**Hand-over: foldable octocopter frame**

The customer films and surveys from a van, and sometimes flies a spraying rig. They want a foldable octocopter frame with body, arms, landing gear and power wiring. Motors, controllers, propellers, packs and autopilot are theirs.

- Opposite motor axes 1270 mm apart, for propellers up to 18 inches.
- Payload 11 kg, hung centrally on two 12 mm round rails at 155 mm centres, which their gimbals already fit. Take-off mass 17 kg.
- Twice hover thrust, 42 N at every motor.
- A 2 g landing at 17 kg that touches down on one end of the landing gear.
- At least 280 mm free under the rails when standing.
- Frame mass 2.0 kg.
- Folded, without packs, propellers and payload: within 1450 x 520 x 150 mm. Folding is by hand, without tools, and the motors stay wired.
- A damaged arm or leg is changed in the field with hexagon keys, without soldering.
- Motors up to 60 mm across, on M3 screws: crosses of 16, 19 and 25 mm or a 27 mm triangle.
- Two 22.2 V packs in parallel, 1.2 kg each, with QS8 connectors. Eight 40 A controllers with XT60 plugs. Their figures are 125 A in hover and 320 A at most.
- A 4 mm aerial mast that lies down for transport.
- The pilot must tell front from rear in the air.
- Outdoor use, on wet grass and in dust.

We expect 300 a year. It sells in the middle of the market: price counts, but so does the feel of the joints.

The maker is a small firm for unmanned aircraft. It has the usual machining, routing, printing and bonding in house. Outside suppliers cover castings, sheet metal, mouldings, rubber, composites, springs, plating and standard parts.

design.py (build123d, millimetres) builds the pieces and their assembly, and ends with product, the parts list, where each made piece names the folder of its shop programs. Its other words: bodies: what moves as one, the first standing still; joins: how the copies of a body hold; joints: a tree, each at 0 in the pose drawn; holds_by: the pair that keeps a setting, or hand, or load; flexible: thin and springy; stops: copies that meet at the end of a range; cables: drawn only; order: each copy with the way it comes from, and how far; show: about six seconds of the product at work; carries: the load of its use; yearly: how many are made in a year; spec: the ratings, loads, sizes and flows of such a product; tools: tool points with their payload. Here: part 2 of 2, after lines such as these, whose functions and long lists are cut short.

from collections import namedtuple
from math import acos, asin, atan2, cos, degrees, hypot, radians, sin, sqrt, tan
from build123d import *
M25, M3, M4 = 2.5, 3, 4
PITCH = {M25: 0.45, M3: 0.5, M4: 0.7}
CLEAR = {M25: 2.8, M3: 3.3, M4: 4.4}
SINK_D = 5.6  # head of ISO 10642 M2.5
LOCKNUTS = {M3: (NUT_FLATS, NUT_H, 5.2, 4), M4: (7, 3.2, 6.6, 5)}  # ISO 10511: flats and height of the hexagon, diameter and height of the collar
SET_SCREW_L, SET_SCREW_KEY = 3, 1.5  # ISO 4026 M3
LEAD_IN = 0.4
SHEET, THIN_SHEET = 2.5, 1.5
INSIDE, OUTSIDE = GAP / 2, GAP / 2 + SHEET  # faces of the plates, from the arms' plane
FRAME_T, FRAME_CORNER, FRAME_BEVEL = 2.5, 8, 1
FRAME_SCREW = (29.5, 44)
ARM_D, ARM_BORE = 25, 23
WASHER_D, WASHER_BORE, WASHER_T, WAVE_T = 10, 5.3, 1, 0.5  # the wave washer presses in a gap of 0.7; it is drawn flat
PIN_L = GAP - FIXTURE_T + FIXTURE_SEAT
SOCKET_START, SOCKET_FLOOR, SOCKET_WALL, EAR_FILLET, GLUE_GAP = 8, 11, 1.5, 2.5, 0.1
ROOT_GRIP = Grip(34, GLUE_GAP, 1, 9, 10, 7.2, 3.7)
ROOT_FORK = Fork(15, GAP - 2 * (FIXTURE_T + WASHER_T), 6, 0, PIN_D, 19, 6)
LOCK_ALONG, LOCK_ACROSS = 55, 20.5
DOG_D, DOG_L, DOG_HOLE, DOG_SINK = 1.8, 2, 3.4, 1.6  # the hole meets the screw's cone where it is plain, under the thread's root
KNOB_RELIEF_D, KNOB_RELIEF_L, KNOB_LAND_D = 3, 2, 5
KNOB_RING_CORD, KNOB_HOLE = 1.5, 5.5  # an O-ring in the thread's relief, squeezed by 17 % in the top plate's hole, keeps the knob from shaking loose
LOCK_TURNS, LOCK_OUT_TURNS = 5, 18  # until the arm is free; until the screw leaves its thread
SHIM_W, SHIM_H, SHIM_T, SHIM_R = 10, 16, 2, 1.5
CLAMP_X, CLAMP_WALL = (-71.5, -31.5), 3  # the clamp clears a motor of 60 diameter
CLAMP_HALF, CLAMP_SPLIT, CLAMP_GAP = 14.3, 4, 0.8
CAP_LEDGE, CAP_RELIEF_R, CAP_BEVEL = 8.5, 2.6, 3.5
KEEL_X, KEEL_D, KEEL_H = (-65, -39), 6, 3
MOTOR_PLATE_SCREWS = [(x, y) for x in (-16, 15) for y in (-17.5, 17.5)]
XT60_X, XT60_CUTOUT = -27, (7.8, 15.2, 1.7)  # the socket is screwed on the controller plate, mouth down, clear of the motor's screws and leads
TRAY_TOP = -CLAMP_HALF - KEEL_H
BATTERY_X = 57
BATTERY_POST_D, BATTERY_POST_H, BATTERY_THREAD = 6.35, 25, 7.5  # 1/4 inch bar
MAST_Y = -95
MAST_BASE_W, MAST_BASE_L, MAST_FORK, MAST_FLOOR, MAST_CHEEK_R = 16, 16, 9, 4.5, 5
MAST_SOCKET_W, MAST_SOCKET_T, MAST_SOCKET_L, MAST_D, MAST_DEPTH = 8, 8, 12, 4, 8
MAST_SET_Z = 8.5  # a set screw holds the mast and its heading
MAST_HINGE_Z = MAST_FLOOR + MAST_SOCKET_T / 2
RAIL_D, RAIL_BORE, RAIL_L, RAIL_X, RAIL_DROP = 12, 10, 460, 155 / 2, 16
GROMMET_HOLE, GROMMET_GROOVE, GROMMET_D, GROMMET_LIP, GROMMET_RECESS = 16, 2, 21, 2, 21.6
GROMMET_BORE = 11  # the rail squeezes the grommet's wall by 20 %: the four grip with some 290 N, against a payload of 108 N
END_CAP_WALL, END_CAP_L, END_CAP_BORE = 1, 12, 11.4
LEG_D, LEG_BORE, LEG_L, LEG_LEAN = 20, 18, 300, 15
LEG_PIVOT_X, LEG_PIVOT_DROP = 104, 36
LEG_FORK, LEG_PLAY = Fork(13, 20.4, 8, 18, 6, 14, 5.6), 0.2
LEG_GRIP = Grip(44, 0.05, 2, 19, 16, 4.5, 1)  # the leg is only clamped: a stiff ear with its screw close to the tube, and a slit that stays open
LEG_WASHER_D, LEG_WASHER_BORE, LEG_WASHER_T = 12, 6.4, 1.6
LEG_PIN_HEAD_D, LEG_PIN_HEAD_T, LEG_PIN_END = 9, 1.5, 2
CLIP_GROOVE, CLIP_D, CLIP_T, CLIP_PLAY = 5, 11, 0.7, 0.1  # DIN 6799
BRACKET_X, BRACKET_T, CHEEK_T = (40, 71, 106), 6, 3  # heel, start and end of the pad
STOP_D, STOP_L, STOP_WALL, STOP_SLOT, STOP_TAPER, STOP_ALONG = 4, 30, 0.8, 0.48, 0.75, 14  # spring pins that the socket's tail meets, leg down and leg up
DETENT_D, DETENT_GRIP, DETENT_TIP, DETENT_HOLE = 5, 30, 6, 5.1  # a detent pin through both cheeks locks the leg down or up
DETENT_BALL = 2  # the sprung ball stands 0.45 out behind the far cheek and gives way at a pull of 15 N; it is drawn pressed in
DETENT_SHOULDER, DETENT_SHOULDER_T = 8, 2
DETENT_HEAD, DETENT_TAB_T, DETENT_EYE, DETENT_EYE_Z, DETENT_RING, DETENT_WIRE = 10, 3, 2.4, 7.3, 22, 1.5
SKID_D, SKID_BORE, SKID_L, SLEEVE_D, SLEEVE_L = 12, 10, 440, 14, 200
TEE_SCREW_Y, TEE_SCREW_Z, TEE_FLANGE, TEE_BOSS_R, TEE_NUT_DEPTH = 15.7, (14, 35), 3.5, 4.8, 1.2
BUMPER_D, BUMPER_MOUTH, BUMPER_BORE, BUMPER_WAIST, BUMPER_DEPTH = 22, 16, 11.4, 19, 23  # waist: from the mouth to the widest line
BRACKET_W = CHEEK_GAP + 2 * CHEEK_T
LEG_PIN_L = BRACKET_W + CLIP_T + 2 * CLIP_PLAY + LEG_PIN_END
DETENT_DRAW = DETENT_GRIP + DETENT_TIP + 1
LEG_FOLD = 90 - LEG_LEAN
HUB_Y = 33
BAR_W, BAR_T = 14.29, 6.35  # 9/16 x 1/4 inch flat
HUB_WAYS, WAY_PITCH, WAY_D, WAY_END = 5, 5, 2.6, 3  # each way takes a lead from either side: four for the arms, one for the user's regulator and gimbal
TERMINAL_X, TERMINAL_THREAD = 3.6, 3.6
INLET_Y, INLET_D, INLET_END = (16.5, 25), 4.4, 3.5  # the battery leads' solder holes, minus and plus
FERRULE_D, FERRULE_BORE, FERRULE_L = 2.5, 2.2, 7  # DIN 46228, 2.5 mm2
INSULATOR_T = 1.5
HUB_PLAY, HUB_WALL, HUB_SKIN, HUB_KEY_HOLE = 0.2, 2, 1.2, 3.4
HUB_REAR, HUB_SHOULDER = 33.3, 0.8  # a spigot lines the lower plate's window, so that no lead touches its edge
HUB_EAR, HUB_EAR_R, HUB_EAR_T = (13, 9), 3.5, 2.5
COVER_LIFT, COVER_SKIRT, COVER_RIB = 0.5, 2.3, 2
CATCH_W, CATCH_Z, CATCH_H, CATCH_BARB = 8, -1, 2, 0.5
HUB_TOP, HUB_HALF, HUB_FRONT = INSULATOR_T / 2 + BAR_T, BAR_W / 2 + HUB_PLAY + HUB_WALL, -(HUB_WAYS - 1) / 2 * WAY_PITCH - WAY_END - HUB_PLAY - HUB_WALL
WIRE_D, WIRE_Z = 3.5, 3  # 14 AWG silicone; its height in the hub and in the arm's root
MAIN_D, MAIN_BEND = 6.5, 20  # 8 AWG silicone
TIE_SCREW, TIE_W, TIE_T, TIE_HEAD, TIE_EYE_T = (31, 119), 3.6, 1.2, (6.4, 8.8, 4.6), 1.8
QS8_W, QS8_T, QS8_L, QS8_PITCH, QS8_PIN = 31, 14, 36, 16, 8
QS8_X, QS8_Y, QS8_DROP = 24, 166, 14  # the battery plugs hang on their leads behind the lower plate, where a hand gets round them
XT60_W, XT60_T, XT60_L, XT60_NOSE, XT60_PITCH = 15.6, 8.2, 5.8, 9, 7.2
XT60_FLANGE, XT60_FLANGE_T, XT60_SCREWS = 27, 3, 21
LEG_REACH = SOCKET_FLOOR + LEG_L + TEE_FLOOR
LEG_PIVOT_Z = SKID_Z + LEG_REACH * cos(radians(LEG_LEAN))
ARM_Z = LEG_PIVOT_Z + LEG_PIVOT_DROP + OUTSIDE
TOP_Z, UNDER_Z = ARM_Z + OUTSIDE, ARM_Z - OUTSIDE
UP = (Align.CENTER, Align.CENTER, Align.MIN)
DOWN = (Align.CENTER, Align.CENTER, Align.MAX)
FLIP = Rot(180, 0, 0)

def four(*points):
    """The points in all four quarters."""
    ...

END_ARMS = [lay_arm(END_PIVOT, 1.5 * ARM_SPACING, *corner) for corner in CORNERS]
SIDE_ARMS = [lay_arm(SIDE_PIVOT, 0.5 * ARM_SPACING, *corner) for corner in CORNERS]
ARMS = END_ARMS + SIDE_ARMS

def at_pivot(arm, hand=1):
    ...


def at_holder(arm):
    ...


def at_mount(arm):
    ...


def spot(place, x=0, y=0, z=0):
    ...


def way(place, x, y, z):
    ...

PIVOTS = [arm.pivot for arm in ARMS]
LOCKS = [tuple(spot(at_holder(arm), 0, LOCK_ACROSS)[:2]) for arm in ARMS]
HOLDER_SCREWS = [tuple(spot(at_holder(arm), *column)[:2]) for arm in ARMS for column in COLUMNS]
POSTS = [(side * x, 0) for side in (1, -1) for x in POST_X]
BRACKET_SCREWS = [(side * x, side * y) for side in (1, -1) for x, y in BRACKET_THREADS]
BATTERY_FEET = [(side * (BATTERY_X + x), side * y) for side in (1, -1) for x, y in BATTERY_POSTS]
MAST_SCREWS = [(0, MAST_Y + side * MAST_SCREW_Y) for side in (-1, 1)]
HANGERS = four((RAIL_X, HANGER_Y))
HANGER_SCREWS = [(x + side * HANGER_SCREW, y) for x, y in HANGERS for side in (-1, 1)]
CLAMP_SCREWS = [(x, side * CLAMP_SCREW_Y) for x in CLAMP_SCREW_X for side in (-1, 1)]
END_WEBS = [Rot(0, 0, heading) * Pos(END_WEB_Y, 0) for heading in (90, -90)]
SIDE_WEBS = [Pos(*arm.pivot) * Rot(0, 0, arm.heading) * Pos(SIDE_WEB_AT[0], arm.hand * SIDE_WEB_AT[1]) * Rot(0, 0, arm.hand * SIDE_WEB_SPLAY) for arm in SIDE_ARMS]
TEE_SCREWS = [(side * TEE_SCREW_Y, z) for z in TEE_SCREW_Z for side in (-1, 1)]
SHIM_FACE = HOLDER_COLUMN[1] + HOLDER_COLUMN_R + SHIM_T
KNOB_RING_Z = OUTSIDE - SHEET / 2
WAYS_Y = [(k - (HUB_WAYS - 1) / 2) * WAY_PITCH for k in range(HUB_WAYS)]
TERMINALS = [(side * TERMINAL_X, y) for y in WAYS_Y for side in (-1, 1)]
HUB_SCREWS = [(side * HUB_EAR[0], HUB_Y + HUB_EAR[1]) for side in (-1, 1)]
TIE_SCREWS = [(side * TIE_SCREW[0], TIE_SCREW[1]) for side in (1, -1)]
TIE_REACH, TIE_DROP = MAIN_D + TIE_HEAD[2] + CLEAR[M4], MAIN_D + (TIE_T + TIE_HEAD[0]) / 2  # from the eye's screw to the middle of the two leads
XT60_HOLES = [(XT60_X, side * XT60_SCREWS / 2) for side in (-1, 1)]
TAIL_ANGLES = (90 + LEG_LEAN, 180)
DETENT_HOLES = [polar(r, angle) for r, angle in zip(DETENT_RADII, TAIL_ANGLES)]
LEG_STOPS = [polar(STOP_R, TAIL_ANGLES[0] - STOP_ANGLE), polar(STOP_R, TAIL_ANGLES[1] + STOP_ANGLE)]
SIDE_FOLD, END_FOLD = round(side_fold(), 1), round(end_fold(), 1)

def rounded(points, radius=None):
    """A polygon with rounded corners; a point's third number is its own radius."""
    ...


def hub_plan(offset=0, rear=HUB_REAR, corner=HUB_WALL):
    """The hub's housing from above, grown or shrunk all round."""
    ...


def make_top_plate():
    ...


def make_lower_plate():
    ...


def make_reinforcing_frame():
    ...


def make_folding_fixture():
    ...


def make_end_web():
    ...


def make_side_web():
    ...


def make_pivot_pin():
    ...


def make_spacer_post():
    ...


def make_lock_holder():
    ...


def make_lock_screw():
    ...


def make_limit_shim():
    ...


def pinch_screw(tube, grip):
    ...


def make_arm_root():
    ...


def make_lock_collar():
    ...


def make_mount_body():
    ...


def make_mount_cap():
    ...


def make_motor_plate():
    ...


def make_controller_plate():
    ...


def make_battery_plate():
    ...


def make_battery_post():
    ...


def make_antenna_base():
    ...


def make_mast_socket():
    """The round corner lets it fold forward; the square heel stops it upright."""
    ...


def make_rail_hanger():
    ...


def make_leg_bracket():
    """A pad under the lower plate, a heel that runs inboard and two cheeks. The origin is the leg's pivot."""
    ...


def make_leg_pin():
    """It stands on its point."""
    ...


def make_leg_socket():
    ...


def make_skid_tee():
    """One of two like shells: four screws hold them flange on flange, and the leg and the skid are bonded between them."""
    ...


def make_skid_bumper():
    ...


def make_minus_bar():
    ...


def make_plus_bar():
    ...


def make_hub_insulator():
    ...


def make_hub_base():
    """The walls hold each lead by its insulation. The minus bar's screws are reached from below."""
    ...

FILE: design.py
def make_hub_cover():
    """Its skirt sheds rain past the joint, its rib keeps the bars down, and a catch at each end snaps into the base."""
    ceiling, middle, inner = HUB_TOP + COVER_LIFT, (HUB_FRONT + HUB_REAR) / 2, (HUB_REAR - HUB_FRONT) / 2 + HUB_PLAY
    hook, tip = CATCH_Z - HUB_PLAY / 2, CATCH_Z - CATCH_H
    catch = [(inner, ceiling), (inner, hook), (inner - HUB_PLAY - CATCH_BARB, hook), (inner, tip), (inner + HUB_SKIN, tip), (inner + HUB_SKIN, ceiling)]
    with BuildPart() as cover:
        extrude(Pos(0, 0, ceiling - COVER_SKIRT) * hub_plan(HUB_PLAY + HUB_SKIN), amount=COVER_SKIRT + HUB_SKIN)
        chamfer(cover.edges().group_by(Axis.Z)[-1], LEAD_IN)
        extrude(Pos(0, 0, ceiling) * hub_plan(HUB_PLAY), amount=-COVER_SKIRT, mode=Mode.SUBTRACT)
        with Locations((0, middle, HUB_TOP)):
            Box(COVER_RIB, 2 * inner, COVER_LIFT, align=UP)
        for end in (-1, 1):
            extrude(Plane.YZ * rounded([(middle + end * y, z) for y, z in catch]), amount=CATCH_W / 2, both=True)
    return cover.part


# Bought parts

HEADS = {"ISO4762": {M25: (4.5, 2.5, 2), M3: (5.5, 3, 2.5)}, "ISO7380": {M25: (4.7, 1.4, 1.5), M3: (5.7, 1.65, 2), M4: (7.6, 2.2, 2.5)}, "ISO10642": {M25: (SINK_D, 1.55, 1.5)}}  # across, high, key


def make_screw(standard, d, length):
    across, high, key = HEADS[standard][d]
    r = across / 2
    with BuildPart() as screw:
        with BuildSketch(Plane.XZ):
            with BuildLine():
                if standard == "ISO4762":
                    crown = Polyline((d / 2, 0), (r, 0), (r, high - 0.25), (r - 0.25, high), (0, high))
                elif standard == "ISO7380":
                    crown = Polyline((d / 2, 0), (r, 0), (r, 0.25))
                    RadiusArc((r, 0.25), (0.4 * r, high), -r)
                    Line((0.4 * r, high), (0, high))
                else:
                    crown = Polyline((d / 2, -high), (r, 0), (0, 0))
                top = 0 if standard == "ISO10642" else high
                Polyline((0, top), (0, -length), (d / 2 - 0.3, -length), (d / 2, 0.3 - length), crown @ 0)
            make_face()
        revolve(axis=Axis.Z)
        with BuildSketch(Plane.XY.offset(top)):
            RegularPolygon(key / 2, 6, major_radius=False)
        extrude(amount=-0.55 * high, mode=Mode.SUBTRACT)
    return screw.part


def make_set_screw():
    with BuildPart() as screw:
        Cylinder(M3 / 2, SET_SCREW_L, align=DOWN)
        chamfer(screw.edges().sort_by(Axis.Z)[0], 0.35)
        with BuildSketch():
            RegularPolygon(SET_SCREW_KEY / 2, 6, major_radius=False)
        extrude(amount=-SET_SCREW_L / 2, mode=Mode.SUBTRACT)
    return screw.part


def make_locknut(d):
    flats, hexagon, collar, high = LOCKNUTS[d]
    with BuildPart() as nut:
        with BuildSketch():
            RegularPolygon(flats / 2, 6, major_radius=False)
        extrude(amount=hexagon)
        Cylinder(collar / 2, high, align=UP)
        fillet(nut.edges().sort_by(Axis.Z)[-1], LEAD_IN)
        Hole(d / 2)
    return nut.part


def make_spring_pin():
    with BuildPart() as pin:
        Cylinder(STOP_D / 2, STOP_L, align=DOWN)
        chamfer(pin.edges().filter_by(GeomType.CIRCLE), STOP_TAPER, STOP_WALL / 2)
        Hole(STOP_D / 2 - STOP_WALL)
        Box(STOP_SLOT, STOP_D, STOP_L, align=(Align.CENTER, Align.MAX, Align.MAX), mode=Mode.SUBTRACT)
    return pin.part


def make_e_clip():
    with BuildPart() as clip:
        with BuildSketch():
            Circle(CLIP_D / 2)
            Circle(CLIP_GROOVE / 2, mode=Mode.SUBTRACT)
            Rectangle(CLIP_D, 0.82 * CLIP_GROOVE, align=(Align.MIN, Align.CENTER), mode=Mode.SUBTRACT)
        extrude(amount=CLIP_T)
    return clip.part


def make_cable_tie():
    """Drawn round two battery leads that run along y; the back of its eye looks toward -x."""
    r, (length, width, high), eye = MAIN_D, TIE_HEAD, CLEAR[M4]
    with BuildPart() as tie:
        with Locations((-r - TIE_T / 2, 0, -r - high / 2)):
            Box(length, width, high)
            fillet(tie.edges().filter_by(Axis.Z), length / 5)
            fillet(tie.faces().sort_by(Axis.Z)[0].edges(), TIE_T / 3)
            Box(2 * TIE_T, TIE_W + 0.6, high, mode=Mode.SUBTRACT)
            Box(TIE_T, TIE_W, high)
        with BuildSketch(Plane.XZ):
            for radius, mode in ((r + TIE_T, Mode.ADD), (r, Mode.SUBTRACT)):
                Circle(radius, mode=mode)
                Rectangle(radius, radius, align=Align.MAX, mode=mode)
        extrude(amount=TIE_W / 2, both=True)
        with BuildSketch(Plane((-TIE_DROP, 0, -TIE_REACH), (0, 1, 0), (1, 0, 0))):
            Circle(eye)
            Rectangle(1.4 * eye, eye + 1, align=(Align.CENTER, Align.MIN))
            Circle(eye / 2, mode=Mode.SUBTRACT)
        extrude(amount=TIE_EYE_T)
    return tie.part


def make_tube(d, bore, length):
    with BuildPart() as tube:
        Cylinder(d / 2, length, align=UP)
        Hole(bore / 2)
    return tube.part


def make_detent_pin():
    with BuildPart() as pin:
        Cylinder(DETENT_D / 2, DETENT_HEAD, align=UP)
        fillet(pin.edges().sort_by(Axis.Z)[-1], 0.8)
        with Locations((0, 0, DETENT_SHOULDER_T)), GridLocations(DETENT_TAB_T + DETENT_D, 1, 2, 1):
            Box(DETENT_D, DETENT_D, DETENT_HEAD, align=UP, mode=Mode.SUBTRACT)
        with Locations(Pos(0, 0, DETENT_EYE_Z) * Rot(0, 90, 0)):
            Hole(DETENT_EYE / 2)
        Cylinder(DETENT_SHOULDER / 2, DETENT_SHOULDER_T, align=UP)
        Cylinder(DETENT_D / 2, DETENT_GRIP + DETENT_TIP, align=DOWN)
        chamfer(pin.edges().sort_by(Axis.Z)[0], 0.75)
        with Locations(Pos((DETENT_D - DETENT_BALL) / 2, 0, -DETENT_GRIP - DETENT_BALL / 2) * Rot(0, 90, 0)):
            Cylinder(0.45 * DETENT_BALL, DETENT_BALL, align=UP, mode=Mode.SUBTRACT)
            Sphere(DETENT_BALL / 2)
    return pin.part


def make_detent_ring():
    r = (DETENT_RING - DETENT_WIRE) / 2
    with BuildPart() as ring:
        with Locations(Pos(0, 0, DETENT_EYE_Z + r) * Rot(90, 0, 0)):
            Torus(r, DETENT_WIRE / 2)
    return ring.part


def make_knob_ring():
    with BuildPart() as ring:
        Torus((KNOB_RELIEF_D + KNOB_RING_CORD) / 2, KNOB_RING_CORD / 2)
    return ring.part


def make_grommet():
    with BuildPart() as grommet:
        with Locations(*[(0, 0, side * (GROMMET_GROOVE + GROMMET_LIP) / 2) for side in (-1, 1)]):
            Cylinder(GROMMET_D / 2, GROMMET_LIP)
        fillet(grommet.edges().filter_by(GeomType.CIRCLE), 0.4 * GROMMET_LIP)
        Cylinder(GROMMET_HOLE / 2, GROMMET_GROOVE)
        Hole(GROMMET_BORE / 2)
    return grommet.part


def make_end_cap():
    with BuildPart() as cap:
        with Locations((0, 0, END_CAP_WALL)):
            Cylinder(RAIL_D / 2 + END_CAP_WALL, END_CAP_L + END_CAP_WALL, align=DOWN)
        fillet(cap.edges().sort_by(Axis.Z)[-1], 2 * END_CAP_WALL)
        Cylinder(END_CAP_BORE / 2, END_CAP_L, align=DOWN, mode=Mode.SUBTRACT)
    return cap.part


def keyed(width, thickness):
    """The section of a plug: two corners are cut off, so that it mates one way only."""
    w, t, key = width / 2, thickness / 2, thickness / 4
    return rounded([(-w, -t), (w - key, -t), (w, key - t), (w, t - key), (w - key, t), (-w, t)])


def make_xt60_socket():
    """The flange, with its two nuts, bears on z = 0."""
    with BuildPart() as socket:
        extrude(keyed(XT60_W, XT60_T), amount=-XT60_L)
        with BuildSketch():
            SlotOverall(XT60_FLANGE, XT60_T)
        extrude(amount=-XT60_FLANGE_T)
        extrude(keyed(XT60_W - 2, XT60_T - 2), amount=XT60_NOSE)
        with Locations((0, 0, XT60_NOSE)), GridLocations(XT60_PITCH, 1, 2, 1):
            Hole(WIRE_D / 2, XT60_NOSE)
        with GridLocations(XT60_SCREWS, 1, 2, 1):
            Hole(M25 / 2)
    return socket.part


def make_qs8_plug():
    with BuildPart() as plug:
        extrude(keyed(QS8_W, QS8_T), amount=QS8_L)
        extrude(Pos(0, 0, QS8_L) * keyed(QS8_W - 2, QS8_T - 2), amount=-QS8_L / 2, mode=Mode.SUBTRACT)
        with Locations((0, 0, QS8_L - 3)), GridLocations(QS8_PITCH, 1, 2, 1):
            Cylinder(QS8_PIN / 2, QS8_L / 2, align=DOWN)
    return plug.part


# Places

ALONG_X, ALONG_Y = Rot(0, 90, 0), Rot(-90, 0, 0)  # lay a piece's z along x or y
SIDES = [Rot(), Rot(0, 0, 180)]  # right, left
HINGES = [side * Pos(LEG_PIVOT_X, 0, LEG_PIVOT_Z) for side in SIDES]
LEGS = [hinge * Rot(0, 90 - LEG_LEAN, 0) * ALONG_Y for hinge in HINGES]  # x down the leg, z along the hinge
SKIDS = [hinge * Rot(0, -LEG_LEAN, 0) * Pos(0, 0, -LEG_REACH) for hinge in HINGES]  # z up the leg, y along the skid
DETENTS = [hinge * Rot(90, 0, 0) * Pos(*DETENT_HOLES[0], BRACKET_W / 2) for hinge in HINGES]
MOUNTS = [at_mount(arm) for arm in ARMS]
LEG_PINS = [hinge * Rot(90, 0, 0) * Pos(0, 0, BRACKET_W / 2 - LEG_PIN_L) for hinge in HINGES]
HUB = Pos(0, HUB_Y, ARM_Z)
FERRULE_Z = WIRE_Z - (WAY_D - FERRULE_D) / 2  # pressed to the bottom of its way
TIE_X = TIE_SCREW[0] - TIE_REACH
MAST_HINGE = Pos((MAST_SOCKET_W - MAST_FORK) / 2, MAST_Y, TOP_Z + MAST_HINGE_Z)
ON_EDGE = Pos(0, SHEET / 2, ARM_Z) * Rot(90, 0, 0)  # stands a web between the plates


def on_top(points, z):
    return [Pos(x, y, z) for x, y in points]


def from_below(points, z):
    return [Pos(x, y, z) * FLIP for x, y in points]


if __name__ == "__main__":
    fixture, pin, post, holder, lock, shim = make_folding_fixture(), make_pivot_pin(), make_spacer_post(), make_lock_holder(), make_lock_screw(), make_limit_shim()
    root, collar, body, cap, motor_plate, tray = make_arm_root(), make_lock_collar(), make_mount_body(), make_mount_cap(), make_motor_plate(), make_controller_plate()
    battery_plate, battery_post, hanger = make_battery_plate(), make_battery_post(), make_rail_hanger()
    bracket, leg_pin, socket, tee, bumper = make_leg_bracket(), make_leg_pin(), make_leg_socket(), make_skid_tee(), make_skid_bumper()
    end_tube, side_tube = (make_tube(ARM_D, ARM_BORE, arms[0].tube) for arms in (END_ARMS, SIDE_ARMS))
    leg_tube, rail = make_tube(LEG_D, LEG_BORE, LEG_L), make_tube(RAIL_D, RAIL_BORE, RAIL_L)
    skid, skid_sleeve = make_tube(SKID_D, SKID_BORE, SKID_L), make_tube(SLEEVE_D, SKID_D + GLUE_GAP, SLEEVE_L)
    washer, wave_washer = make_tube(WASHER_D, WASHER_BORE, WASHER_T), make_tube(WASHER_D, WASHER_BORE, WAVE_T)
    leg_washer, ferrule = make_tube(LEG_WASHER_D, LEG_WASHER_BORE, LEG_WASHER_T), make_tube(FERRULE_D, FERRULE_BORE, FERRULE_L)
    end_web, side_web, knob_ring, stop_pin, clip, tie = make_end_web(), make_side_web(), make_knob_ring(), make_spring_pin(), make_e_clip(), make_cable_tie()
    detent, ring, grommet, end_cap, xt60, qs8 = make_detent_pin(), make_detent_ring(), make_grommet(), make_end_cap(), make_xt60_socket(), make_qs8_plug()
    locknut, tie_nut, set_screw = make_locknut(M3), make_locknut(M4), make_set_screw()
    m25x5, m25x6, m25x8, m3x8, m3x10, m3x16, m4x10 = (make_screw("ISO7380", *size) for size in ((M25, 5), (M25, 6), (M25, 8), (M3, 8), (M3, 10), (M3, 16), (M4, 10)))
    clamp_screw, pinch, short_sunk, sunk = make_screw("ISO4762", M25, 10), make_screw("ISO4762", M3, 10), make_screw("ISO10642", M25, 5), make_screw("ISO10642", M25, 6)
    tray_z, fork_z, battery_z, terminal_z = TRAY_TOP - THIN_SHEET, ROOT_FORK.outer / 2, TOP_Z + BATTERY_POST_H, FERRULE_Z + FERRULE_D / 2 + SET_SCREW_L

    assembly = Compound(children=[
        Pos(0, 0, UNDER_Z) * make_lower_plate(),  # Lower plate-1
        Pos(0, 0, TOP_Z - SHEET) * make_top_plate(),  # Top plate-1
        Pos(0, 0, TOP_Z) * make_reinforcing_frame(),  # Reinforcing frame-1
        *[place * m3x10 for place in on_top(four(FRAME_SCREW), TOP_Z + FRAME_T)],  # Frame screw
        *[place * locknut for place in from_below(four(FRAME_SCREW), TOP_Z - SHEET)],  # Frame nut
        *[side * Pos(0, 0, ARM_Z - INSIDE) * fixture for side in SIDES],  # Folding fixture
        *[place * post for place in on_top(POSTS, ARM_Z - INSIDE)],  # Spacer post
        *[place * m3x8 for place in on_top(POSTS, TOP_Z)],  # Post screw
        *[place * ON_EDGE * end_web for place in END_WEBS],  # End web
        *[place * ON_EDGE * side_web for place in SIDE_WEBS],  # Side web
        *[place * pin for place in on_top(PIVOTS, ARM_Z + INSIDE - PIN_L)],  # Pivot pin
        *[place * washer for place in on_top(PIVOTS, ARM_Z - fork_z - WASHER_T) + on_top(PIVOTS, ARM_Z + fork_z)],  # Thrust washer
        *[place * wave_washer for place in on_top(PIVOTS, ARM_Z + fork_z + WASHER_T)],  # Wave washer
        *[place * m3x10 for place in from_below(PIVOTS, UNDER_Z) + on_top(PIVOTS, TOP_Z + FRAME_T)],  # Pivot screw
        *[at_holder(arm) * holder for arm in ARMS],  # Lock holder
        *[place * m25x8 for place in from_below(HOLDER_SCREWS, UNDER_Z) + on_top(HOLDER_SCREWS, TOP_Z)],  # Holder screw
        *[at_holder(arm) * Pos(0, SHIM_FACE - SHIM_T, 0) * ALONG_Y * shim for arm in SIDE_ARMS],  # Limit shim
        *[place * knob_ring for place in on_top(LOCKS, ARM_Z + KNOB_RING_Z)],  # Knob ring
        *[place * lock for place in on_top(LOCKS, ARM_Z)],  # Lock screw
        *[at_pivot(arm) * Pos(SOCKET_FLOOR, 0, 0) * ALONG_X * end_tube for arm in END_ARMS],  # End arm tube
        *[at_pivot(arm) * Pos(SOCKET_FLOOR, 0, 0) * ALONG_X * side_tube for arm in SIDE_ARMS],  # Side arm tube
        *[at_pivot(arm, arm.hand) * root for arm in ARMS],  # Arm root
        *[at_pivot(arm, arm.hand) * Pos(*pinch_screw(ARM_D, ROOT_GRIP), ROOT_GRIP.ear_t / 2) * pinch for arm in ARMS],  # Root pinch screw
        *[at_holder(arm) * collar for arm in ARMS],  # Lock collar
        *[mount * body for mount in MOUNTS[:2]],  # Orange mount body
        *[mount * body for mount in MOUNTS[2:]],  # Black mount body
        *[mount * cap for mount in MOUNTS[:2]],  # Orange mount cap
        *[mount * cap for mount in MOUNTS[2:]],  # Black mount cap
        *[mount * place * clamp_screw for mount in MOUNTS for place in on_top(CLAMP_SCREWS, CAP_LEDGE)],  # Clamp screw
        *[mount * Pos(0, 0, CLAMP_SPLIT) * motor_plate for mount in MOUNTS],  # Motor plate
        *[mount * place * short_sunk for mount in MOUNTS for place in on_top(MOTOR_PLATE_SCREWS, CLAMP_SPLIT + SHEET)],  # Motor plate screw
        *[mount * Pos(0, 0, tray_z) * tray for mount in MOUNTS],  # Controller plate
        *[mount * Pos(x, 0, tray_z) * FLIP * m25x5 for mount in MOUNTS for x in KEEL_X],  # Controller plate screw
        *[mount * Pos(XT60_X, 0, TRAY_TOP) * Rot(0, 0, 90) * FLIP * xt60 for mount in MOUNTS],  # Arm power socket
        *[mount * place * m25x5 for mount in MOUNTS for place in from_below(XT60_HOLES, tray_z)],  # Socket screw
        *[place * battery_post for place in on_top(BATTERY_FEET, TOP_Z)],  # Battery post
        *[side * Pos(BATTERY_X, 0, battery_z) * battery_plate for side in SIDES],  # Battery plate
        *[place * m25x8 for place in from_below(BATTERY_FEET, TOP_Z - SHEET) + on_top(BATTERY_FEET, battery_z + THIN_SHEET)],  # Battery screw
        Pos(0, MAST_Y, TOP_Z) * make_antenna_base(),  # Antenna base-1
        *[place * m25x6 for place in from_below(MAST_SCREWS, TOP_Z - SHEET)],  # Antenna base screw
        MAST_HINGE * make_mast_socket(),  # Mast socket-1
        MAST_HINGE * Pos(MAST_SOCKET_W / 2, 0, 0) * ALONG_X * m3x16,  # Mast hinge screw-1
        Pos(-MAST_BASE_W / 2, MAST_Y, TOP_Z + MAST_HINGE_Z) * Rot(0, -90, 0) * locknut,  # Mast hinge nut-1
        MAST_HINGE * Pos(0, MAST_D / 2 + SET_SCREW_L, MAST_SET_Z) * ALONG_Y * set_screw,  # Mast set screw-1
        HUB * make_hub_base(),  # Hub base-1
        HUB * make_minus_bar(),  # Minus bar-1
        HUB * Pos(0, 0, -INSULATOR_T / 2) * make_hub_insulator(),  # Hub insulator-1
        HUB * make_plus_bar(),  # Plus bar-1
        HUB * make_hub_cover(),  # Hub cover-1
        *[HUB * Pos(side * (BAR_W / 2 - FERRULE_L), y, pole * FERRULE_Z) * Rot(0, side * 90, 0) * ferrule for side in (1, -1) for y in WAYS_Y[:4] for pole in (-1, 1)],  # Lead ferrule
        *[HUB * place * set_screw for place in from_below(TERMINALS, -terminal_z) + on_top(TERMINALS, terminal_z)],  # Terminal screw
        *[place * m3x10 for place in on_top(HUB_SCREWS, ARM_Z - INSIDE + HUB_EAR_T)],  # Hub screw
        *[place * locknut for place in from_below(HUB_SCREWS, UNDER_Z)],  # Hub nut
        *[Pos(0, TIE_SCREW[1], 0) * side * Pos(-TIE_X, 0, UNDER_Z - TIE_DROP) * Rot(0, 90, 0) * tie for side in SIDES[::-1]],  # Lead tie
        *[place * m4x10 for place in on_top(TIE_SCREWS, UNDER_Z + SHEET)],  # Tie screw
        *[place * tie_nut for place in from_below(TIE_SCREWS, UNDER_Z - TIE_EYE_T)],  # Tie nut
        *[Pos(side * QS8_X, QS8_Y, UNDER_Z - QS8_DROP) * ALONG_Y * qs8 for side in (1, -1)],  # Battery plug
        *[place * hanger for place in on_top(HANGERS, UNDER_Z - RAIL_DROP)],  # Rail hanger
        *[place * sunk for place in on_top(HANGER_SCREWS, UNDER_Z + SHEET)],  # Hanger screw
        *[place * ALONG_Y * grommet for place in on_top(HANGERS, UNDER_Z - RAIL_DROP)],  # Grommet
        *[Pos(side * RAIL_X, -RAIL_L / 2, UNDER_Z - RAIL_DROP) * ALONG_Y * rail for side in (1, -1)],  # Rail
        *[Pos(side * RAIL_X, 0, UNDER_Z - RAIL_DROP) * end * ALONG_Y * Pos(0, 0, RAIL_L / 2) * end_cap for end in SIDES for side in (1, -1)],  # Rail end cap
        *[hinge * bracket for hinge in HINGES],  # Leg bracket
        *[place * m3x16 for place in from_below(POSTS, UNDER_Z - BRACKET_T)],  # Bracket screw
        *[place * m3x8 for place in on_top(BRACKET_SCREWS, UNDER_Z + SHEET)],  # Pad screw
        *[hinge * Rot(90, 0, 0) * Pos(*stop, STOP_L / 2) * Rot(0, 0, angle + turn) * stop_pin for hinge in HINGES for stop, angle, turn in zip(LEG_STOPS, TAIL_ANGLES, (0, 180))],  # Leg stop pin
        *[place * leg_pin for place in LEG_PINS],  # Leg pivot pin
        *[place * Pos(0, 0, LEG_PIN_END + CLIP_PLAY / 2) * Rot(0, 0, 180) * clip for place in LEG_PINS],  # Leg pin clip
        *[leg * socket for leg in LEGS],  # Leg socket
        *[leg * Pos(*pinch_screw(LEG_D, LEG_GRIP), LEG_GRIP.ear_t / 2) * m3x16 for leg in LEGS],  # Leg pinch screw
        *[leg * side * Pos(0, 0, LEG_FORK.outer / 2) * leg_washer for leg in LEGS for side in (FLIP, Rot())],  # Leg washer
        *[place * detent for place in DETENTS],  # Detent pin
        *[place * Pos(0, 0, DETENT_EYE_Z) * Rot(90, 0, 0) * Pos(0, 0, -DETENT_EYE_Z) * ring for place in DETENTS],  # Detent ring
        *[leg * Pos(SOCKET_FLOOR, 0, 0) * ALONG_X * leg_tube for leg in LEGS],  # Leg tube
        *[place * side * tee for place in SKIDS for side in SIDES],  # Skid tee half
        *[place * Pos(TEE_FLANGE - TEE_NUT_DEPTH, y, z) * ALONG_X * pinch for place in SKIDS for y, z in TEE_SCREWS],  # Tee screw
        *[place * Pos(TEE_NUT_DEPTH - TEE_FLANGE, y, z) * Rot(0, -90, 0) * locknut for place in SKIDS for y, z in TEE_SCREWS],  # Tee nut
        *[place * Pos(0, -SLEEVE_L / 2, 0) * ALONG_Y * skid_sleeve for place in SKIDS],  # Skid sleeve
        *[place * Pos(0, -SKID_L / 2, 0) * ALONG_Y * skid for place in SKIDS],  # Skid tube
        *[place * end * Pos(0, SKID_L / 2 - BUMPER_DEPTH, 0) * ALONG_Y * bumper for place in SKIDS for end in SIDES],  # Skid bumper
    ])


# The product

CARBON, BLACK, ORANGE = "#2f2f35 plastic", "#1b1b1e anodised aluminium", "#f07a1e anodised aluminium"
BODY_LAMINATE = "FR4 laminate"  # glass-epoxy: the lower plate takes 136 MPa at full thrust, too much for phenolic
LAMINATE, ALLOY, HARD_ALLOY = "phenolic laminate", "aluminium 6061-T6", "aluminium 7075-T6"
STAINLESS, BRASS, NYLON, RUBBER = "stainless steel 303", "brass C360", "PA6-GF30", "rubber EPDM"
INSULATION, HOUSING = "phenolic laminate", "PA12"
Z_UP, Z_DOWN = [0, 0, 1], [0, 0, -1]
ALL_ARMS = range(1, len(ARMS) + 1)


def made(folder, material, finish):
    return {"folder": folder, "material": material, "finish": finish}


def steel(name):
    return {"bought": name, "finish": "black zinc flake"}


def carbon_tube(d, bore, length):
    grams = round((d * d - bore * bore) * 0.7854 * length * 1.55 / 1000, 1)
    return {"bought": f"3K carbon fibre tube {d} x {bore} x {length}", "material": "carbon fibre", "finish": "#34343c plastic", "grams": grams}


def copies(name, first, count=1):
    return [f"{name}-{first + k}" for k in range(count)]


def share(name, owner, count):
    """The copies that belong to one arm or leg."""
    return copies(name, (owner - 1) * count + 1, count)


def tube_of(k):
    return f"End arm tube-{k}" if k <= 4 else f"Side arm tube-{k - 4}"


def mount_of(k, half):
    return f"Orange mount {half}-{k}" if k <= 2 else f"Black mount {half}-{k - 2}"


def put(names, direction, travel):
    return {"put": [names] if isinstance(names, str) else names, "from": direction, "travel": travel}


def arm_steps(k):
    arm = ARMS[k - 1]
    back = way(at_pivot(arm), -1, 0, 0)
    return [{"put": [tube_of(k)]}, put(f"Lock collar-{k}", back, 60), put(f"Arm root-{k}", back, 35), put(f"Root pinch screw-{k}", [0, 0, arm.hand], 25),
            put(mount_of(k, "body"), Z_DOWN, 25), put(mount_of(k, "cap"), Z_UP, 15), put(share("Clamp screw", k, 4), Z_UP, 20),
            put(f"Motor plate-{k}", Z_UP, 15), put(share("Motor plate screw", k, 4), Z_UP, 15),
            {"group": f"tray {k}", "steps": [{"put": [f"Controller plate-{k}"]}, put(f"Arm power socket-{k}", Z_UP, 15), put(share("Socket screw", k, 2), Z_DOWN, 10)]},
            put(f"@tray {k}", Z_DOWN, 15), put(share("Controller plate screw", k, 2), Z_DOWN, 10)]


def leg_steps(k):
    leg, skid = LEGS[k - 1], SKIDS[k - 1]
    ahead, astern = way(skid, 0, -1, 0), way(skid, 0, 1, 0)
    outside, inside = way(skid, 1, 0, 0), way(skid, -1, 0, 0)
    halves, bumpers = share("Skid tee half", k, 2), share("Skid bumper", k, 2)
    return [{"put": [f"Skid tube-{k}"]}, put(f"Skid sleeve-{k}", ahead, 330), put(halves[1], inside, 20), put(f"Leg tube-{k}", outside, 25), put(halves[0], outside, 20),
            put(share("Tee nut", k, 4), inside, 15), put(share("Tee screw", k, 4), outside, 20),
            put(bumpers[0], astern, 30), put(bumpers[1], ahead, 30), put(f"Leg socket-{k}", way(leg, -1, 0, 0), 45), put(f"Leg pinch screw-{k}", astern, 25)]

def hinge_steps(k):
    ahead, outward = way(HINGES[k - 1], 0, -1, 0), way(HINGES[k - 1], 1, 0, 0)
    return [put(share("Leg stop pin", k, 2), ahead, 35), {"group": f"leg {k}", "steps": leg_steps(k)}, put(f"@leg {k}", way(LEGS[k - 1], 1, 0, 0), 45),
            put(share("Leg washer", k, 2), outward, 25), put(f"Leg pivot pin-{k}", ahead, 40), put(f"Leg pin clip-{k}", outward, 12),
            put([f"Detent pin-{k}", f"Detent ring-{k}"], ahead, DETENT_DRAW)]


def parts_of(steps):
    return [name for step in steps for name in (parts_of(step["steps"]) if "group" in step else step["put"]) if not name.startswith("@")]


def arm_joints(k):
    arm = ARMS[k - 1]
    # The lock screw holds the open arm only; folded, the arm has the wave washer's drag, and is strapped for carrying
    first = {f"lock {k}": 360 * LOCK_TURNS}
    if k <= 4:
        first |= {f"lock {k + 4}": 360 * LOCK_TURNS, f"fold {k + 4}": SIDE_FOLD}
    return [{"name": f"lock {k}", "type": "screw", "on": "frame", "moves": f"lock screw {k}", "at": [*LOCKS[k - 1], TOP_Z], "axis": Z_UP, "pitch": PITCH[M4],
             "range": [0, 360 * LOCK_OUT_TURNS], "comes_out": True},
            {"name": f"fold {k}", "type": "hinge", "on": "frame", "moves": f"arm {k}", "at": [*arm.pivot, ARM_Z], "axis": [0, 0, -arm.hand],
             "range": [0, END_FOLD if k <= 4 else SIDE_FOLD], "after": first, "holds_by": [f"Lock screw-{k}", f"Lock collar-{k}"]}]


def arm_stops(k):
    folded = [f"Lock collar-{k}", f"Limit shim-{k}"] if k <= 4 else [f"Lock collar-{k}", "Spacer post-1" if ARMS[k - 1].pivot[0] > 0 else "Spacer post-3"]
    return [{"joint": f"fold {k}", "at": 0, "between": [f"Lock collar-{k}", f"Lock holder-{k}"]},
            {"joint": f"fold {k}", "at": END_FOLD if k <= 4 else SIDE_FOLD, "between": folded}]


def leg_joints(k):
    # The detent pin is kept in by its ball. It is pulled right out, and goes into the cheeks' other hole once the leg has swung up.
    return [{"name": f"leg fold {k}", "type": "hinge", "on": "frame", "moves": f"leg {k}", "at": spot(HINGES[k - 1]), "axis": way(HINGES[k - 1], 0, -1, 0),
             "range": [0, LEG_FOLD], "lifted": True, "after": {f"leg lock {k}": DETENT_DRAW}, "holds_by": [f"Detent pin-{k}", f"Leg socket-{k}"]},
            {"name": f"leg lock {k}", "type": "slide", "on": "frame", "moves": f"detent pin {k}", "at": spot(DETENTS[k - 1]), "axis": way(DETENTS[k - 1], 0, 0, 1),
             "range": [0, DETENT_DRAW], "loose": True}]


# The leads' ways in plan, on the right side: the hub's way, points with their headings, and the entry into the root (along the arm, toward its holder).
LEAD_BEND = 3 * WIRE_D
LEAD_WAYS = {("end", -1): (0, [(20, 12.3, -90), (17.5, -35, -95), (14, -62, -90)], (12.5, -5)), ("side", -1): (1, [(25, 12, -90), (25, 5, -90)], (12, -5)),
             ("side", 1): (2, [(24, 26.5, -35)], (16, 4.5)), ("end", 1): (3, [(20, 48.7, 90), (17.1, 56, 133), (14.2, 63.3, 90)], (13, -4.2))}


def lead(k, pole):
    """From its ferrule in the hub, past the pivot pin, through the tube to the socket. pole -1: minus, 1: plus."""
    arm = ARMS[k - 1]
    sx, sy = arm.corner
    hub_way, bends, (entry, across) = LEAD_WAYS["end" if k <= 4 else "side", sy]
    heading = lambda a: [round(sx * cos(radians(a)), 4), round(sin(radians(a)), 4), 0]
    y, z, cup = HUB_Y + WAYS_Y[hub_way], pole * WIRE_Z, TRAY_TOP + XT60_L
    place, mount, body = at_pivot(arm), MOUNTS[k - 1], f"arm {k}"
    out, side, apart = way(place, 1, 0, 0), arm.hand * across, pole * XT60_PITCH / 2
    return {"d": WIRE_D, "finish": "black rubber", "through": [
        *[["frame", [sx * px, py, ARM_Z + z], heading(a)] for px, py, a in ((BAR_W / 2, y, 0), (HUB_HALF, y, 0), *bends)],
        [body, spot(place, entry, side, z), out], [body, spot(place, 2 * ROOT_GRIP.end, side, z), out],
        *[[body, spot(mount, x, apart, cup + LEAD_BEND), out] for x in (2 * CLAMP_X[0], XT60_X - LEAD_BEND)], [body, spot(mount, XT60_X, apart, cup), Z_DOWN]]}


def battery_lead(side, tier):
    """From a bar down through the lower plate, aft through its tie, to the plug."""
    pole, x, y, floor, aft = 2 * tier - 1, side * TERMINAL_X, HUB_Y + INLET_Y[tier], ARM_Z - HUB_TOP - HUB_SKIN, [0, 1, 0]
    turned = HUB_Y + INLET_Y[1] + MAIN_BEND
    return {"d": MAIN_D, "finish": "black rubber", "through": [
        ["frame", [x, y, ARM_Z + (INSULATOR_T / 2 if tier else -HUB_TOP)], Z_DOWN], ["frame", [x, y, floor], Z_DOWN], ["frame", [x, turned, floor - turned + y], aft],
        ["frame", [side * TIE_X, TIE_SCREW[1], UNDER_Z - TIE_DROP + pole * MAIN_D / 2], aft], ["frame", [side * QS8_X + pole * QS8_PITCH / 2, QS8_Y, UNDER_Z - QS8_DROP], aft]]}


def pose(locks=0, sides=0, ends=0, pins=0, legs=0):
    return {**{f"lock {k}": locks * 360 * LOCK_TURNS for k in ALL_ARMS}, **{f"fold {k}": ends * END_FOLD if k <= 4 else sides * SIDE_FOLD for k in ALL_ARMS},
            **{f"leg lock {k}": pins * DETENT_DRAW for k in (1, 2)}, **{f"leg fold {k}": legs * LEG_FOLD for k in (1, 2)}, "mast fold": ends * 90}


product = {
    "name": "Foldable octocopter drone frame",
    "yearly": 300,
    "pieces": {
        "Lower plate": made("lower_plate", BODY_LAMINATE, CARBON), "Top plate": made("top_plate", BODY_LAMINATE, CARBON),
        "Reinforcing frame": made("reinforcing_frame", ALLOY, ORANGE), "Folding fixture": made("folding_fixture", ALLOY, BLACK),
        "End web": made("end_web", BODY_LAMINATE, CARBON), "Side web": made("side_web", BODY_LAMINATE, CARBON),
        "Spacer post": made("spacer_post", ALLOY, BLACK), "Pivot pin": made("pivot_pin", STAINLESS, "stainless steel"),
        "Lock holder": made("lock_holder", ALLOY, BLACK) | {"threads": [{"male": False, "d": M4, "pitch": PITCH[M4], "from": [0, LOCK_ACROSS, -INSIDE], "to": [0, LOCK_ACROSS, INSIDE]}]},
        "Lock screw": made("lock_screw", HARD_ALLOY, BLACK) | {"threads": [{"male": True, "d": M4, "pitch": PITCH[M4], "from": [0, 0, DOG_L], "to": [0, 0, KNOB_RING_Z - KNOB_RELIEF_L / 2]}]},
        "Limit shim": made("limit_shim", RUBBER, "black rubber"),
        "Arm root": made("arm_root", ALLOY, BLACK), "Lock collar": made("lock_collar", ALLOY, BLACK),
        "Orange mount body": made("mount_body", ALLOY, ORANGE), "Black mount body": made("mount_body", ALLOY, BLACK),
        "Orange mount cap": made("mount_cap", ALLOY, ORANGE), "Black mount cap": made("mount_cap", ALLOY, BLACK),
        "Motor plate": made("motor_plate", LAMINATE, "#46464f plastic"), "Controller plate": made("controller_plate", LAMINATE, CARBON),
        "Battery plate": made("battery_plate", LAMINATE, CARBON), "Battery post": made("battery_post", ALLOY, BLACK),
        "Antenna base": made("antenna_base", ALLOY, BLACK), "Mast socket": made("mast_socket", ALLOY, BLACK),
        "Minus bar": made("minus_bar", BRASS, "gold"), "Plus bar": made("plus_bar", BRASS, "gold"), "Hub insulator": made("hub_insulator", INSULATION, "black plastic"),
        "Hub base": made("hub_base", HOUSING, "black plastic"), "Hub cover": made("hub_cover", HOUSING, "black plastic"),
        "Rail hanger": made("rail_hanger", ALLOY, BLACK), "Leg bracket": made("leg_bracket", ALLOY, BLACK),
        "Leg pivot pin": made("leg_pin", HARD_ALLOY, BLACK), "Leg socket": made("leg_socket", ALLOY, BLACK),
        "Skid tee half": made("skid_tee", NYLON, "black plastic"), "Skid bumper": made("skid_bumper", RUBBER, "black rubber"),
        "End arm tube": carbon_tube(ARM_D, ARM_BORE, END_ARMS[0].tube), "Side arm tube": carbon_tube(ARM_D, ARM_BORE, SIDE_ARMS[0].tube),
        "Leg tube": carbon_tube(LEG_D, LEG_BORE, LEG_L), "Skid tube": carbon_tube(SKID_D, SKID_BORE, SKID_L),
        "Skid sleeve": carbon_tube(SLEEVE_D, SKID_D + GLUE_GAP, SLEEVE_L), "Rail": carbon_tube(RAIL_D, RAIL_BORE, RAIL_L),
        **{name: steel("ISO7380 M2.5x5") for name in ("Controller plate screw", "Socket screw")}, "Antenna base screw": steel("ISO7380 M2.5x6"),
        **{name: steel("ISO7380 M2.5x8") for name in ("Holder screw", "Battery screw")},
        **{name: steel("ISO7380 M3x8") for name in ("Post screw", "Pad screw")},
        **{name: steel("ISO7380 M3x10") for name in ("Frame screw", "Pivot screw", "Hub screw")},
        **{name: steel("ISO7380 M3x16") for name in ("Bracket screw", "Mast hinge screw", "Leg pinch screw")},
        **{name: steel("ISO4762 M3x10") for name in ("Root pinch screw", "Tee screw")},
        "Motor plate screw": steel("ISO10642 M2.5x5"), "Hanger screw": steel("ISO10642 M2.5x6"),
        **{name: steel("ISO10511 M3") for name in ("Frame nut", "Tee nut", "Mast hinge nut", "Hub nut")},
        **{name: {"bought": "ISO4026 M3x3", "finish": "stainless steel"} for name in ("Terminal screw", "Mast set screw")},
        "Clamp screw": steel("ISO4762 M2.5x10"), "Tie screw": steel("ISO7380 M4x10"), "Tie nut": steel("ISO10511 M4"), "Leg pin clip": steel("DIN6799 5"),
        "Leg stop pin": {"bought": "slotted spring pin ISO 8752 4 x 30, heavy duty, 11.24 kN", "material": "spring steel", "finish": "black zinc flake", "grams": 1.77},
        "Lead tie": {"bought": "cable tie 3.6 x 150, screw eye M4, nylon, 180 N", "material": "pa66", "finish": "black plastic", "grams": 0.81},
        "Lead ferrule": {"bought": "wire end ferrule DIN 46228, 2.5 mm2 x 7", "material": "copper", "finish": "tin", "grams": 0.07},
        "Thrust washer": {"bought": "NYLON M5"}, "Leg washer": {"bought": "NYLON M6", "finish": "black plastic"},
        "Wave washer": {"bought": "DIN137 M5", "finish": "stainless steel"}, "Knob ring": {"bought": "ORING 3x1.5"},
        **{name: {"bought": "detent pin 5 x 30 with ring, stainless, 12 kN double shear", "material": "stainless steel 304", "finish": "blackened steel", "grams": grams}
           for name, grams in (("Detent pin", 7), ("Detent ring", 0.89))},
        "Grommet": {"bought": "rubber grommet for a 16 mm hole, 16 x 11, 2 mm panel", "material": "rubber", "finish": "black rubber", "grams": 1.57, "flexible": True},
        "Rail end cap": {"bought": "rubber end cap for 12 mm tube", "material": "rubber", "finish": "black rubber", "grams": 0.7},
        "Arm power socket": {"bought": "XT60 panel socket with two M2.5 nuts, 500 V 30 A, 60 A peak", "material": "PA6", "finish": "black plastic", "grams": 4.2,
                             "threads": [{"male": False, "d": M25, "pitch": PITCH[M25], "from": [y, 0, 0], "to": [y, 0, -XT60_FLANGE_T]} for _, y in XT60_HOLES]},
        "Battery plug": {"bought": "QS8 anti-spark plug, 500 V 110 A, 180 A peak", "material": "PA6", "finish": "black plastic", "grams": 17},
    },
    "bodies": {"frame": ["Lower plate-1"], **{f"arm {k}": parts_of(arm_steps(k)) for k in ALL_ARMS}, **{f"lock screw {k}": [f"Lock screw-{k}", f"Knob ring-{k}"] for k in ALL_ARMS},
               **{f"leg {k}": parts_of(leg_steps(k)) for k in (1, 2)}, **{f"detent pin {k}": [f"Detent pin-{k}", f"Detent ring-{k}"] for k in (1, 2)},
               "mast": ["Mast socket-1", "Mast set screw-1"]},
    # Glue is epoxy, in the tees on abraded and primed nylon; the limit shims are self-adhesive.
    "joins": [
        *[[name, tube_of(k), how] for k in ALL_ARMS for name, how in ((f"Lock collar-{k}", "glue"), (f"Arm root-{k}", "glue"), (mount_of(k, "body"), "clamp"), (mount_of(k, "cap"), "clamp"))],
        *[[name, "Lower plate-1", "glue"] for name in copies("End web", 1, 2) + copies("Side web", 1, 4)],
        *[[f"Limit shim-{k}", f"Lock holder-{k + 4}", "glue"] for k in range(1, 5)],
        *[[f"{a}-{k}", f"{b}-{k}", how] for k in (1, 2) for a, b, how in (("Leg socket", "Leg tube", "clamp"), ("Skid sleeve", "Skid tube", "glue"))],
        *[[name, f"{tube}-{k}", "glue"] for k in (1, 2) for name in share("Skid tee half", k, 2) for tube in ("Leg tube", "Skid sleeve")],
        *[[name, f"Skid tube-{k}", "press"] for k in (1, 2) for name in share("Skid bumper", k, 2)],
        *[[f"Grommet-{k}", f"Rail-{1 if x > 0 else 2}", "press"] for k, (x, _) in enumerate(HANGERS, 1)],
        *[[f"Grommet-{k}", f"Rail hanger-{k}", "snap"] for k in range(1, 5)],
        *[[f"Rail end cap-{k}", f"Rail-{2 - k % 2}", "press"] for k in range(1, 5)],
        *[[name, f"Leg bracket-{k}", "press"] for k in (1, 2) for name in share("Leg stop pin", k, 2)],
        ["Hub cover-1", "Hub base-1", "snap"],
    ],
    "joints": [*[joint for k in ALL_ARMS for joint in arm_joints(k)], *leg_joints(1), *leg_joints(2),
               {"name": "mast fold", "type": "hinge", "on": "frame", "moves": "mast", "at": spot(MAST_HINGE), "axis": [1, 0, 0], "range": [0, 90], "holds_by": ["Antenna base-1", "Mast socket-1"]}],
    "stops": [*[stop for k in ALL_ARMS for stop in arm_stops(k)],
              *[{"joint": f"leg fold {k}", "at": at, "between": [f"Leg socket-{k}", pin]} for k in (1, 2) for at, pin in zip((0, LEG_FOLD), share("Leg stop pin", k, 2))],
              *[{"joint": "mast fold", "at": at, "between": ["Mast socket-1", "Antenna base-1"]} for at in (0, 90)]],
    # One rail, 22.2 V: the user's two packs, in parallel, each on a QS8 plug with two 8 AWG leads that are soldered into the hub's minus (lower) and plus (upper) bar.
    # At 17 kg, with the rated payload, it hovers at 125 A and the eight 40 A controllers draw 320 A at most; the two plugs bear 220 A, and 360 A peak.
    # Each bar feeds eight 14 AWG leads, 16 A in hover and 40 A at most, one to each arm's XT60 socket, for the user's controller and motor.
    # Two spare terminals on each bar take the user's regulator (flight controller, receiver) and gimbal. Pulling both plugs cuts everything.
    # There is no main fuse, which would stop every rotor in flight; the user's controllers limit the current and watch the packs' voltage.
    # Before release each arm's plus lead needs a fuse of its own at the hub; the model doesn't have it yet.
    # Each controller's own signal lead goes in at the mount's notch and follows the power leads.
    # Leads are soldered on the bench only. An arm's two go down its tube before the controller plate is screwed on, and end in ferrules under
    # the hub's set screws, so that an arm comes off with a key; a battery lead is threaded through base and plate before it gets its plug.
    "cables": [*[lead(k, pole) for k in ALL_ARMS for pole in (-1, 1)], *[battery_lead(side, tier) for side in (1, -1) for tier in (0, 1)]],
    "order": [
        {"put": ["Lower plate-1"]},
        put(copies("Leg bracket", 1, 2), Z_DOWN, 10), put(copies("Pad screw", 1, 10), Z_UP, 12), put(copies("Spacer post", 1, 4), Z_UP, 10), put(copies("Bracket screw", 1, 4), Z_DOWN, 20),
        *hinge_steps(1), *hinge_steps(2),
        put(copies("Rail hanger", 1, 4), Z_DOWN, 10), put(copies("Hanger screw", 1, 8), Z_UP, 10), put(copies("Grommet", 1, 4), [0, 1, 0], 10),
        put("Hub base-1", Z_UP, 10), put(copies("Hub screw", 1, 2), Z_UP, 15), put(copies("Hub nut", 1, 2), Z_DOWN, 10),
        put("Minus bar-1", Z_UP, 20), put("Hub insulator-1", Z_UP, 15), put("Plus bar-1", Z_UP, 15),
        put(copies("Lead tie", 1, 2), Z_DOWN, 10), put(copies("Tie screw", 1, 2), Z_UP, 15), put(copies("Tie nut", 1, 2), Z_DOWN, 10), put(copies("Battery plug", 1, 2), [0, 1, 0], 20),
        put(copies("Folding fixture", 1, 2), Z_UP, 35), put(copies("Thrust washer", 1, 8), Z_UP, 35),
        *[step for k in ALL_ARMS for step in ({"group": f"arm {k}", "steps": arm_steps(k)}, put(f"@arm {k}", Z_UP, 40))],
        put(copies("Thrust washer", 9, 8), Z_UP, 10), put(copies("Wave washer", 1, 8), Z_UP, 10), put(copies("Pivot pin", 1, 8), Z_UP, 35), put(copies("Pivot screw", 1, 8), Z_DOWN, 15),
        put(copies("Lead ferrule", 1, 8), [1, 0, 0], 10), put(copies("Lead ferrule", 9, 8), [-1, 0, 0], 10),
        put(copies("Terminal screw", 1, 10), Z_DOWN, 15), put(copies("Terminal screw", 11, 10), Z_UP, 10), put("Hub cover-1", Z_UP, 15),
        *[put(f"Lock holder-{k}", way(at_holder(ARMS[k - 1]), 1, 0, 0), 30) for k in ALL_ARMS], put(copies("Holder screw", 1, 16), Z_DOWN, 12),
        put(copies("Limit shim", 1, 4), Z_UP, 30), put(copies("End web", 1, 2), Z_UP, 35), put(copies("Side web", 1, 4), Z_UP, 35),
        {"group": "top", "steps": [
            {"put": ["Top plate-1"]}, put("Reinforcing frame-1", Z_UP, 10), put(copies("Frame screw", 1, 4), Z_UP, 15), put(copies("Frame nut", 1, 4), Z_DOWN, 10),
            put(copies("Battery post", 1, 8), Z_UP, 10), put(copies("Battery screw", 1, 8), Z_DOWN, 12),
            put("Antenna base-1", Z_UP, 10), put(copies("Antenna base screw", 1, 2), Z_DOWN, 10), put("Mast socket-1", Z_UP, 15),
            put("Mast hinge screw-1", [1, 0, 0], 25), put("Mast hinge nut-1", [-1, 0, 0], 10), put("Mast set screw-1", [0, 1, 0], 10)]},
        put("@top", Z_UP, 20), put(copies("Pivot screw", 9, 8), Z_UP, 15), put(copies("Post screw", 1, 4), Z_UP, 12), put(copies("Holder screw", 17, 16), Z_UP, 12),
        *[step for k in ALL_ARMS for step in ({"group": f"lock {k}", "steps": [{"put": [f"Lock screw-{k}"]}, put(f"Knob ring-{k}", Z_DOWN, 20)]}, put(f"@lock {k}", Z_UP, 25))],
        put(copies("Battery plate", 1, 2), Z_UP, 10), put(copies("Battery screw", 9, 8), Z_UP, 12),
        put(copies("Rail", 1, 2), [0, -1, 0], 400), put(copies("Rail end cap", 1, 2), [0, 1, 0], 20), put(copies("Rail end cap", 3, 2), [0, -1, 0], 20),
    ],
    "show": [{"move": pose(1), "seconds": 0.6}, {"move": pose(1, 1), "seconds": 0.6}, {"move": pose(1, 1, 1, 1), "seconds": 1}, {"move": pose(1, 1, 1, 1, 1), "seconds": 1},
             {"move": pose(1, 1, 1, 1), "seconds": 1}, {"move": pose(1, 1), "seconds": 1}, {"move": pose(1), "seconds": 0.6}, {"move": pose(), "seconds": 0.6}],
    "tools": [{"on": "Rail-1", "at": [0, 0, round(UNDER_Z - RAIL_DROP, 1)], "payload_kg": 11}],
    "carries": [{"on": ["Rail-1", "Rail-2"], "newtons": 108}],
    "spec": {"grams": 2000, "size": [None, None, 420], "volts": 22.2, "use": "outdoor",
             "loads": [{"on": f"Motor plate-{k}", "newtons": 42, "way": Z_UP} for k in (3, 7)]},  # a rotor at twice its hover thrust at 17 kg, on an end and on a side arm
}
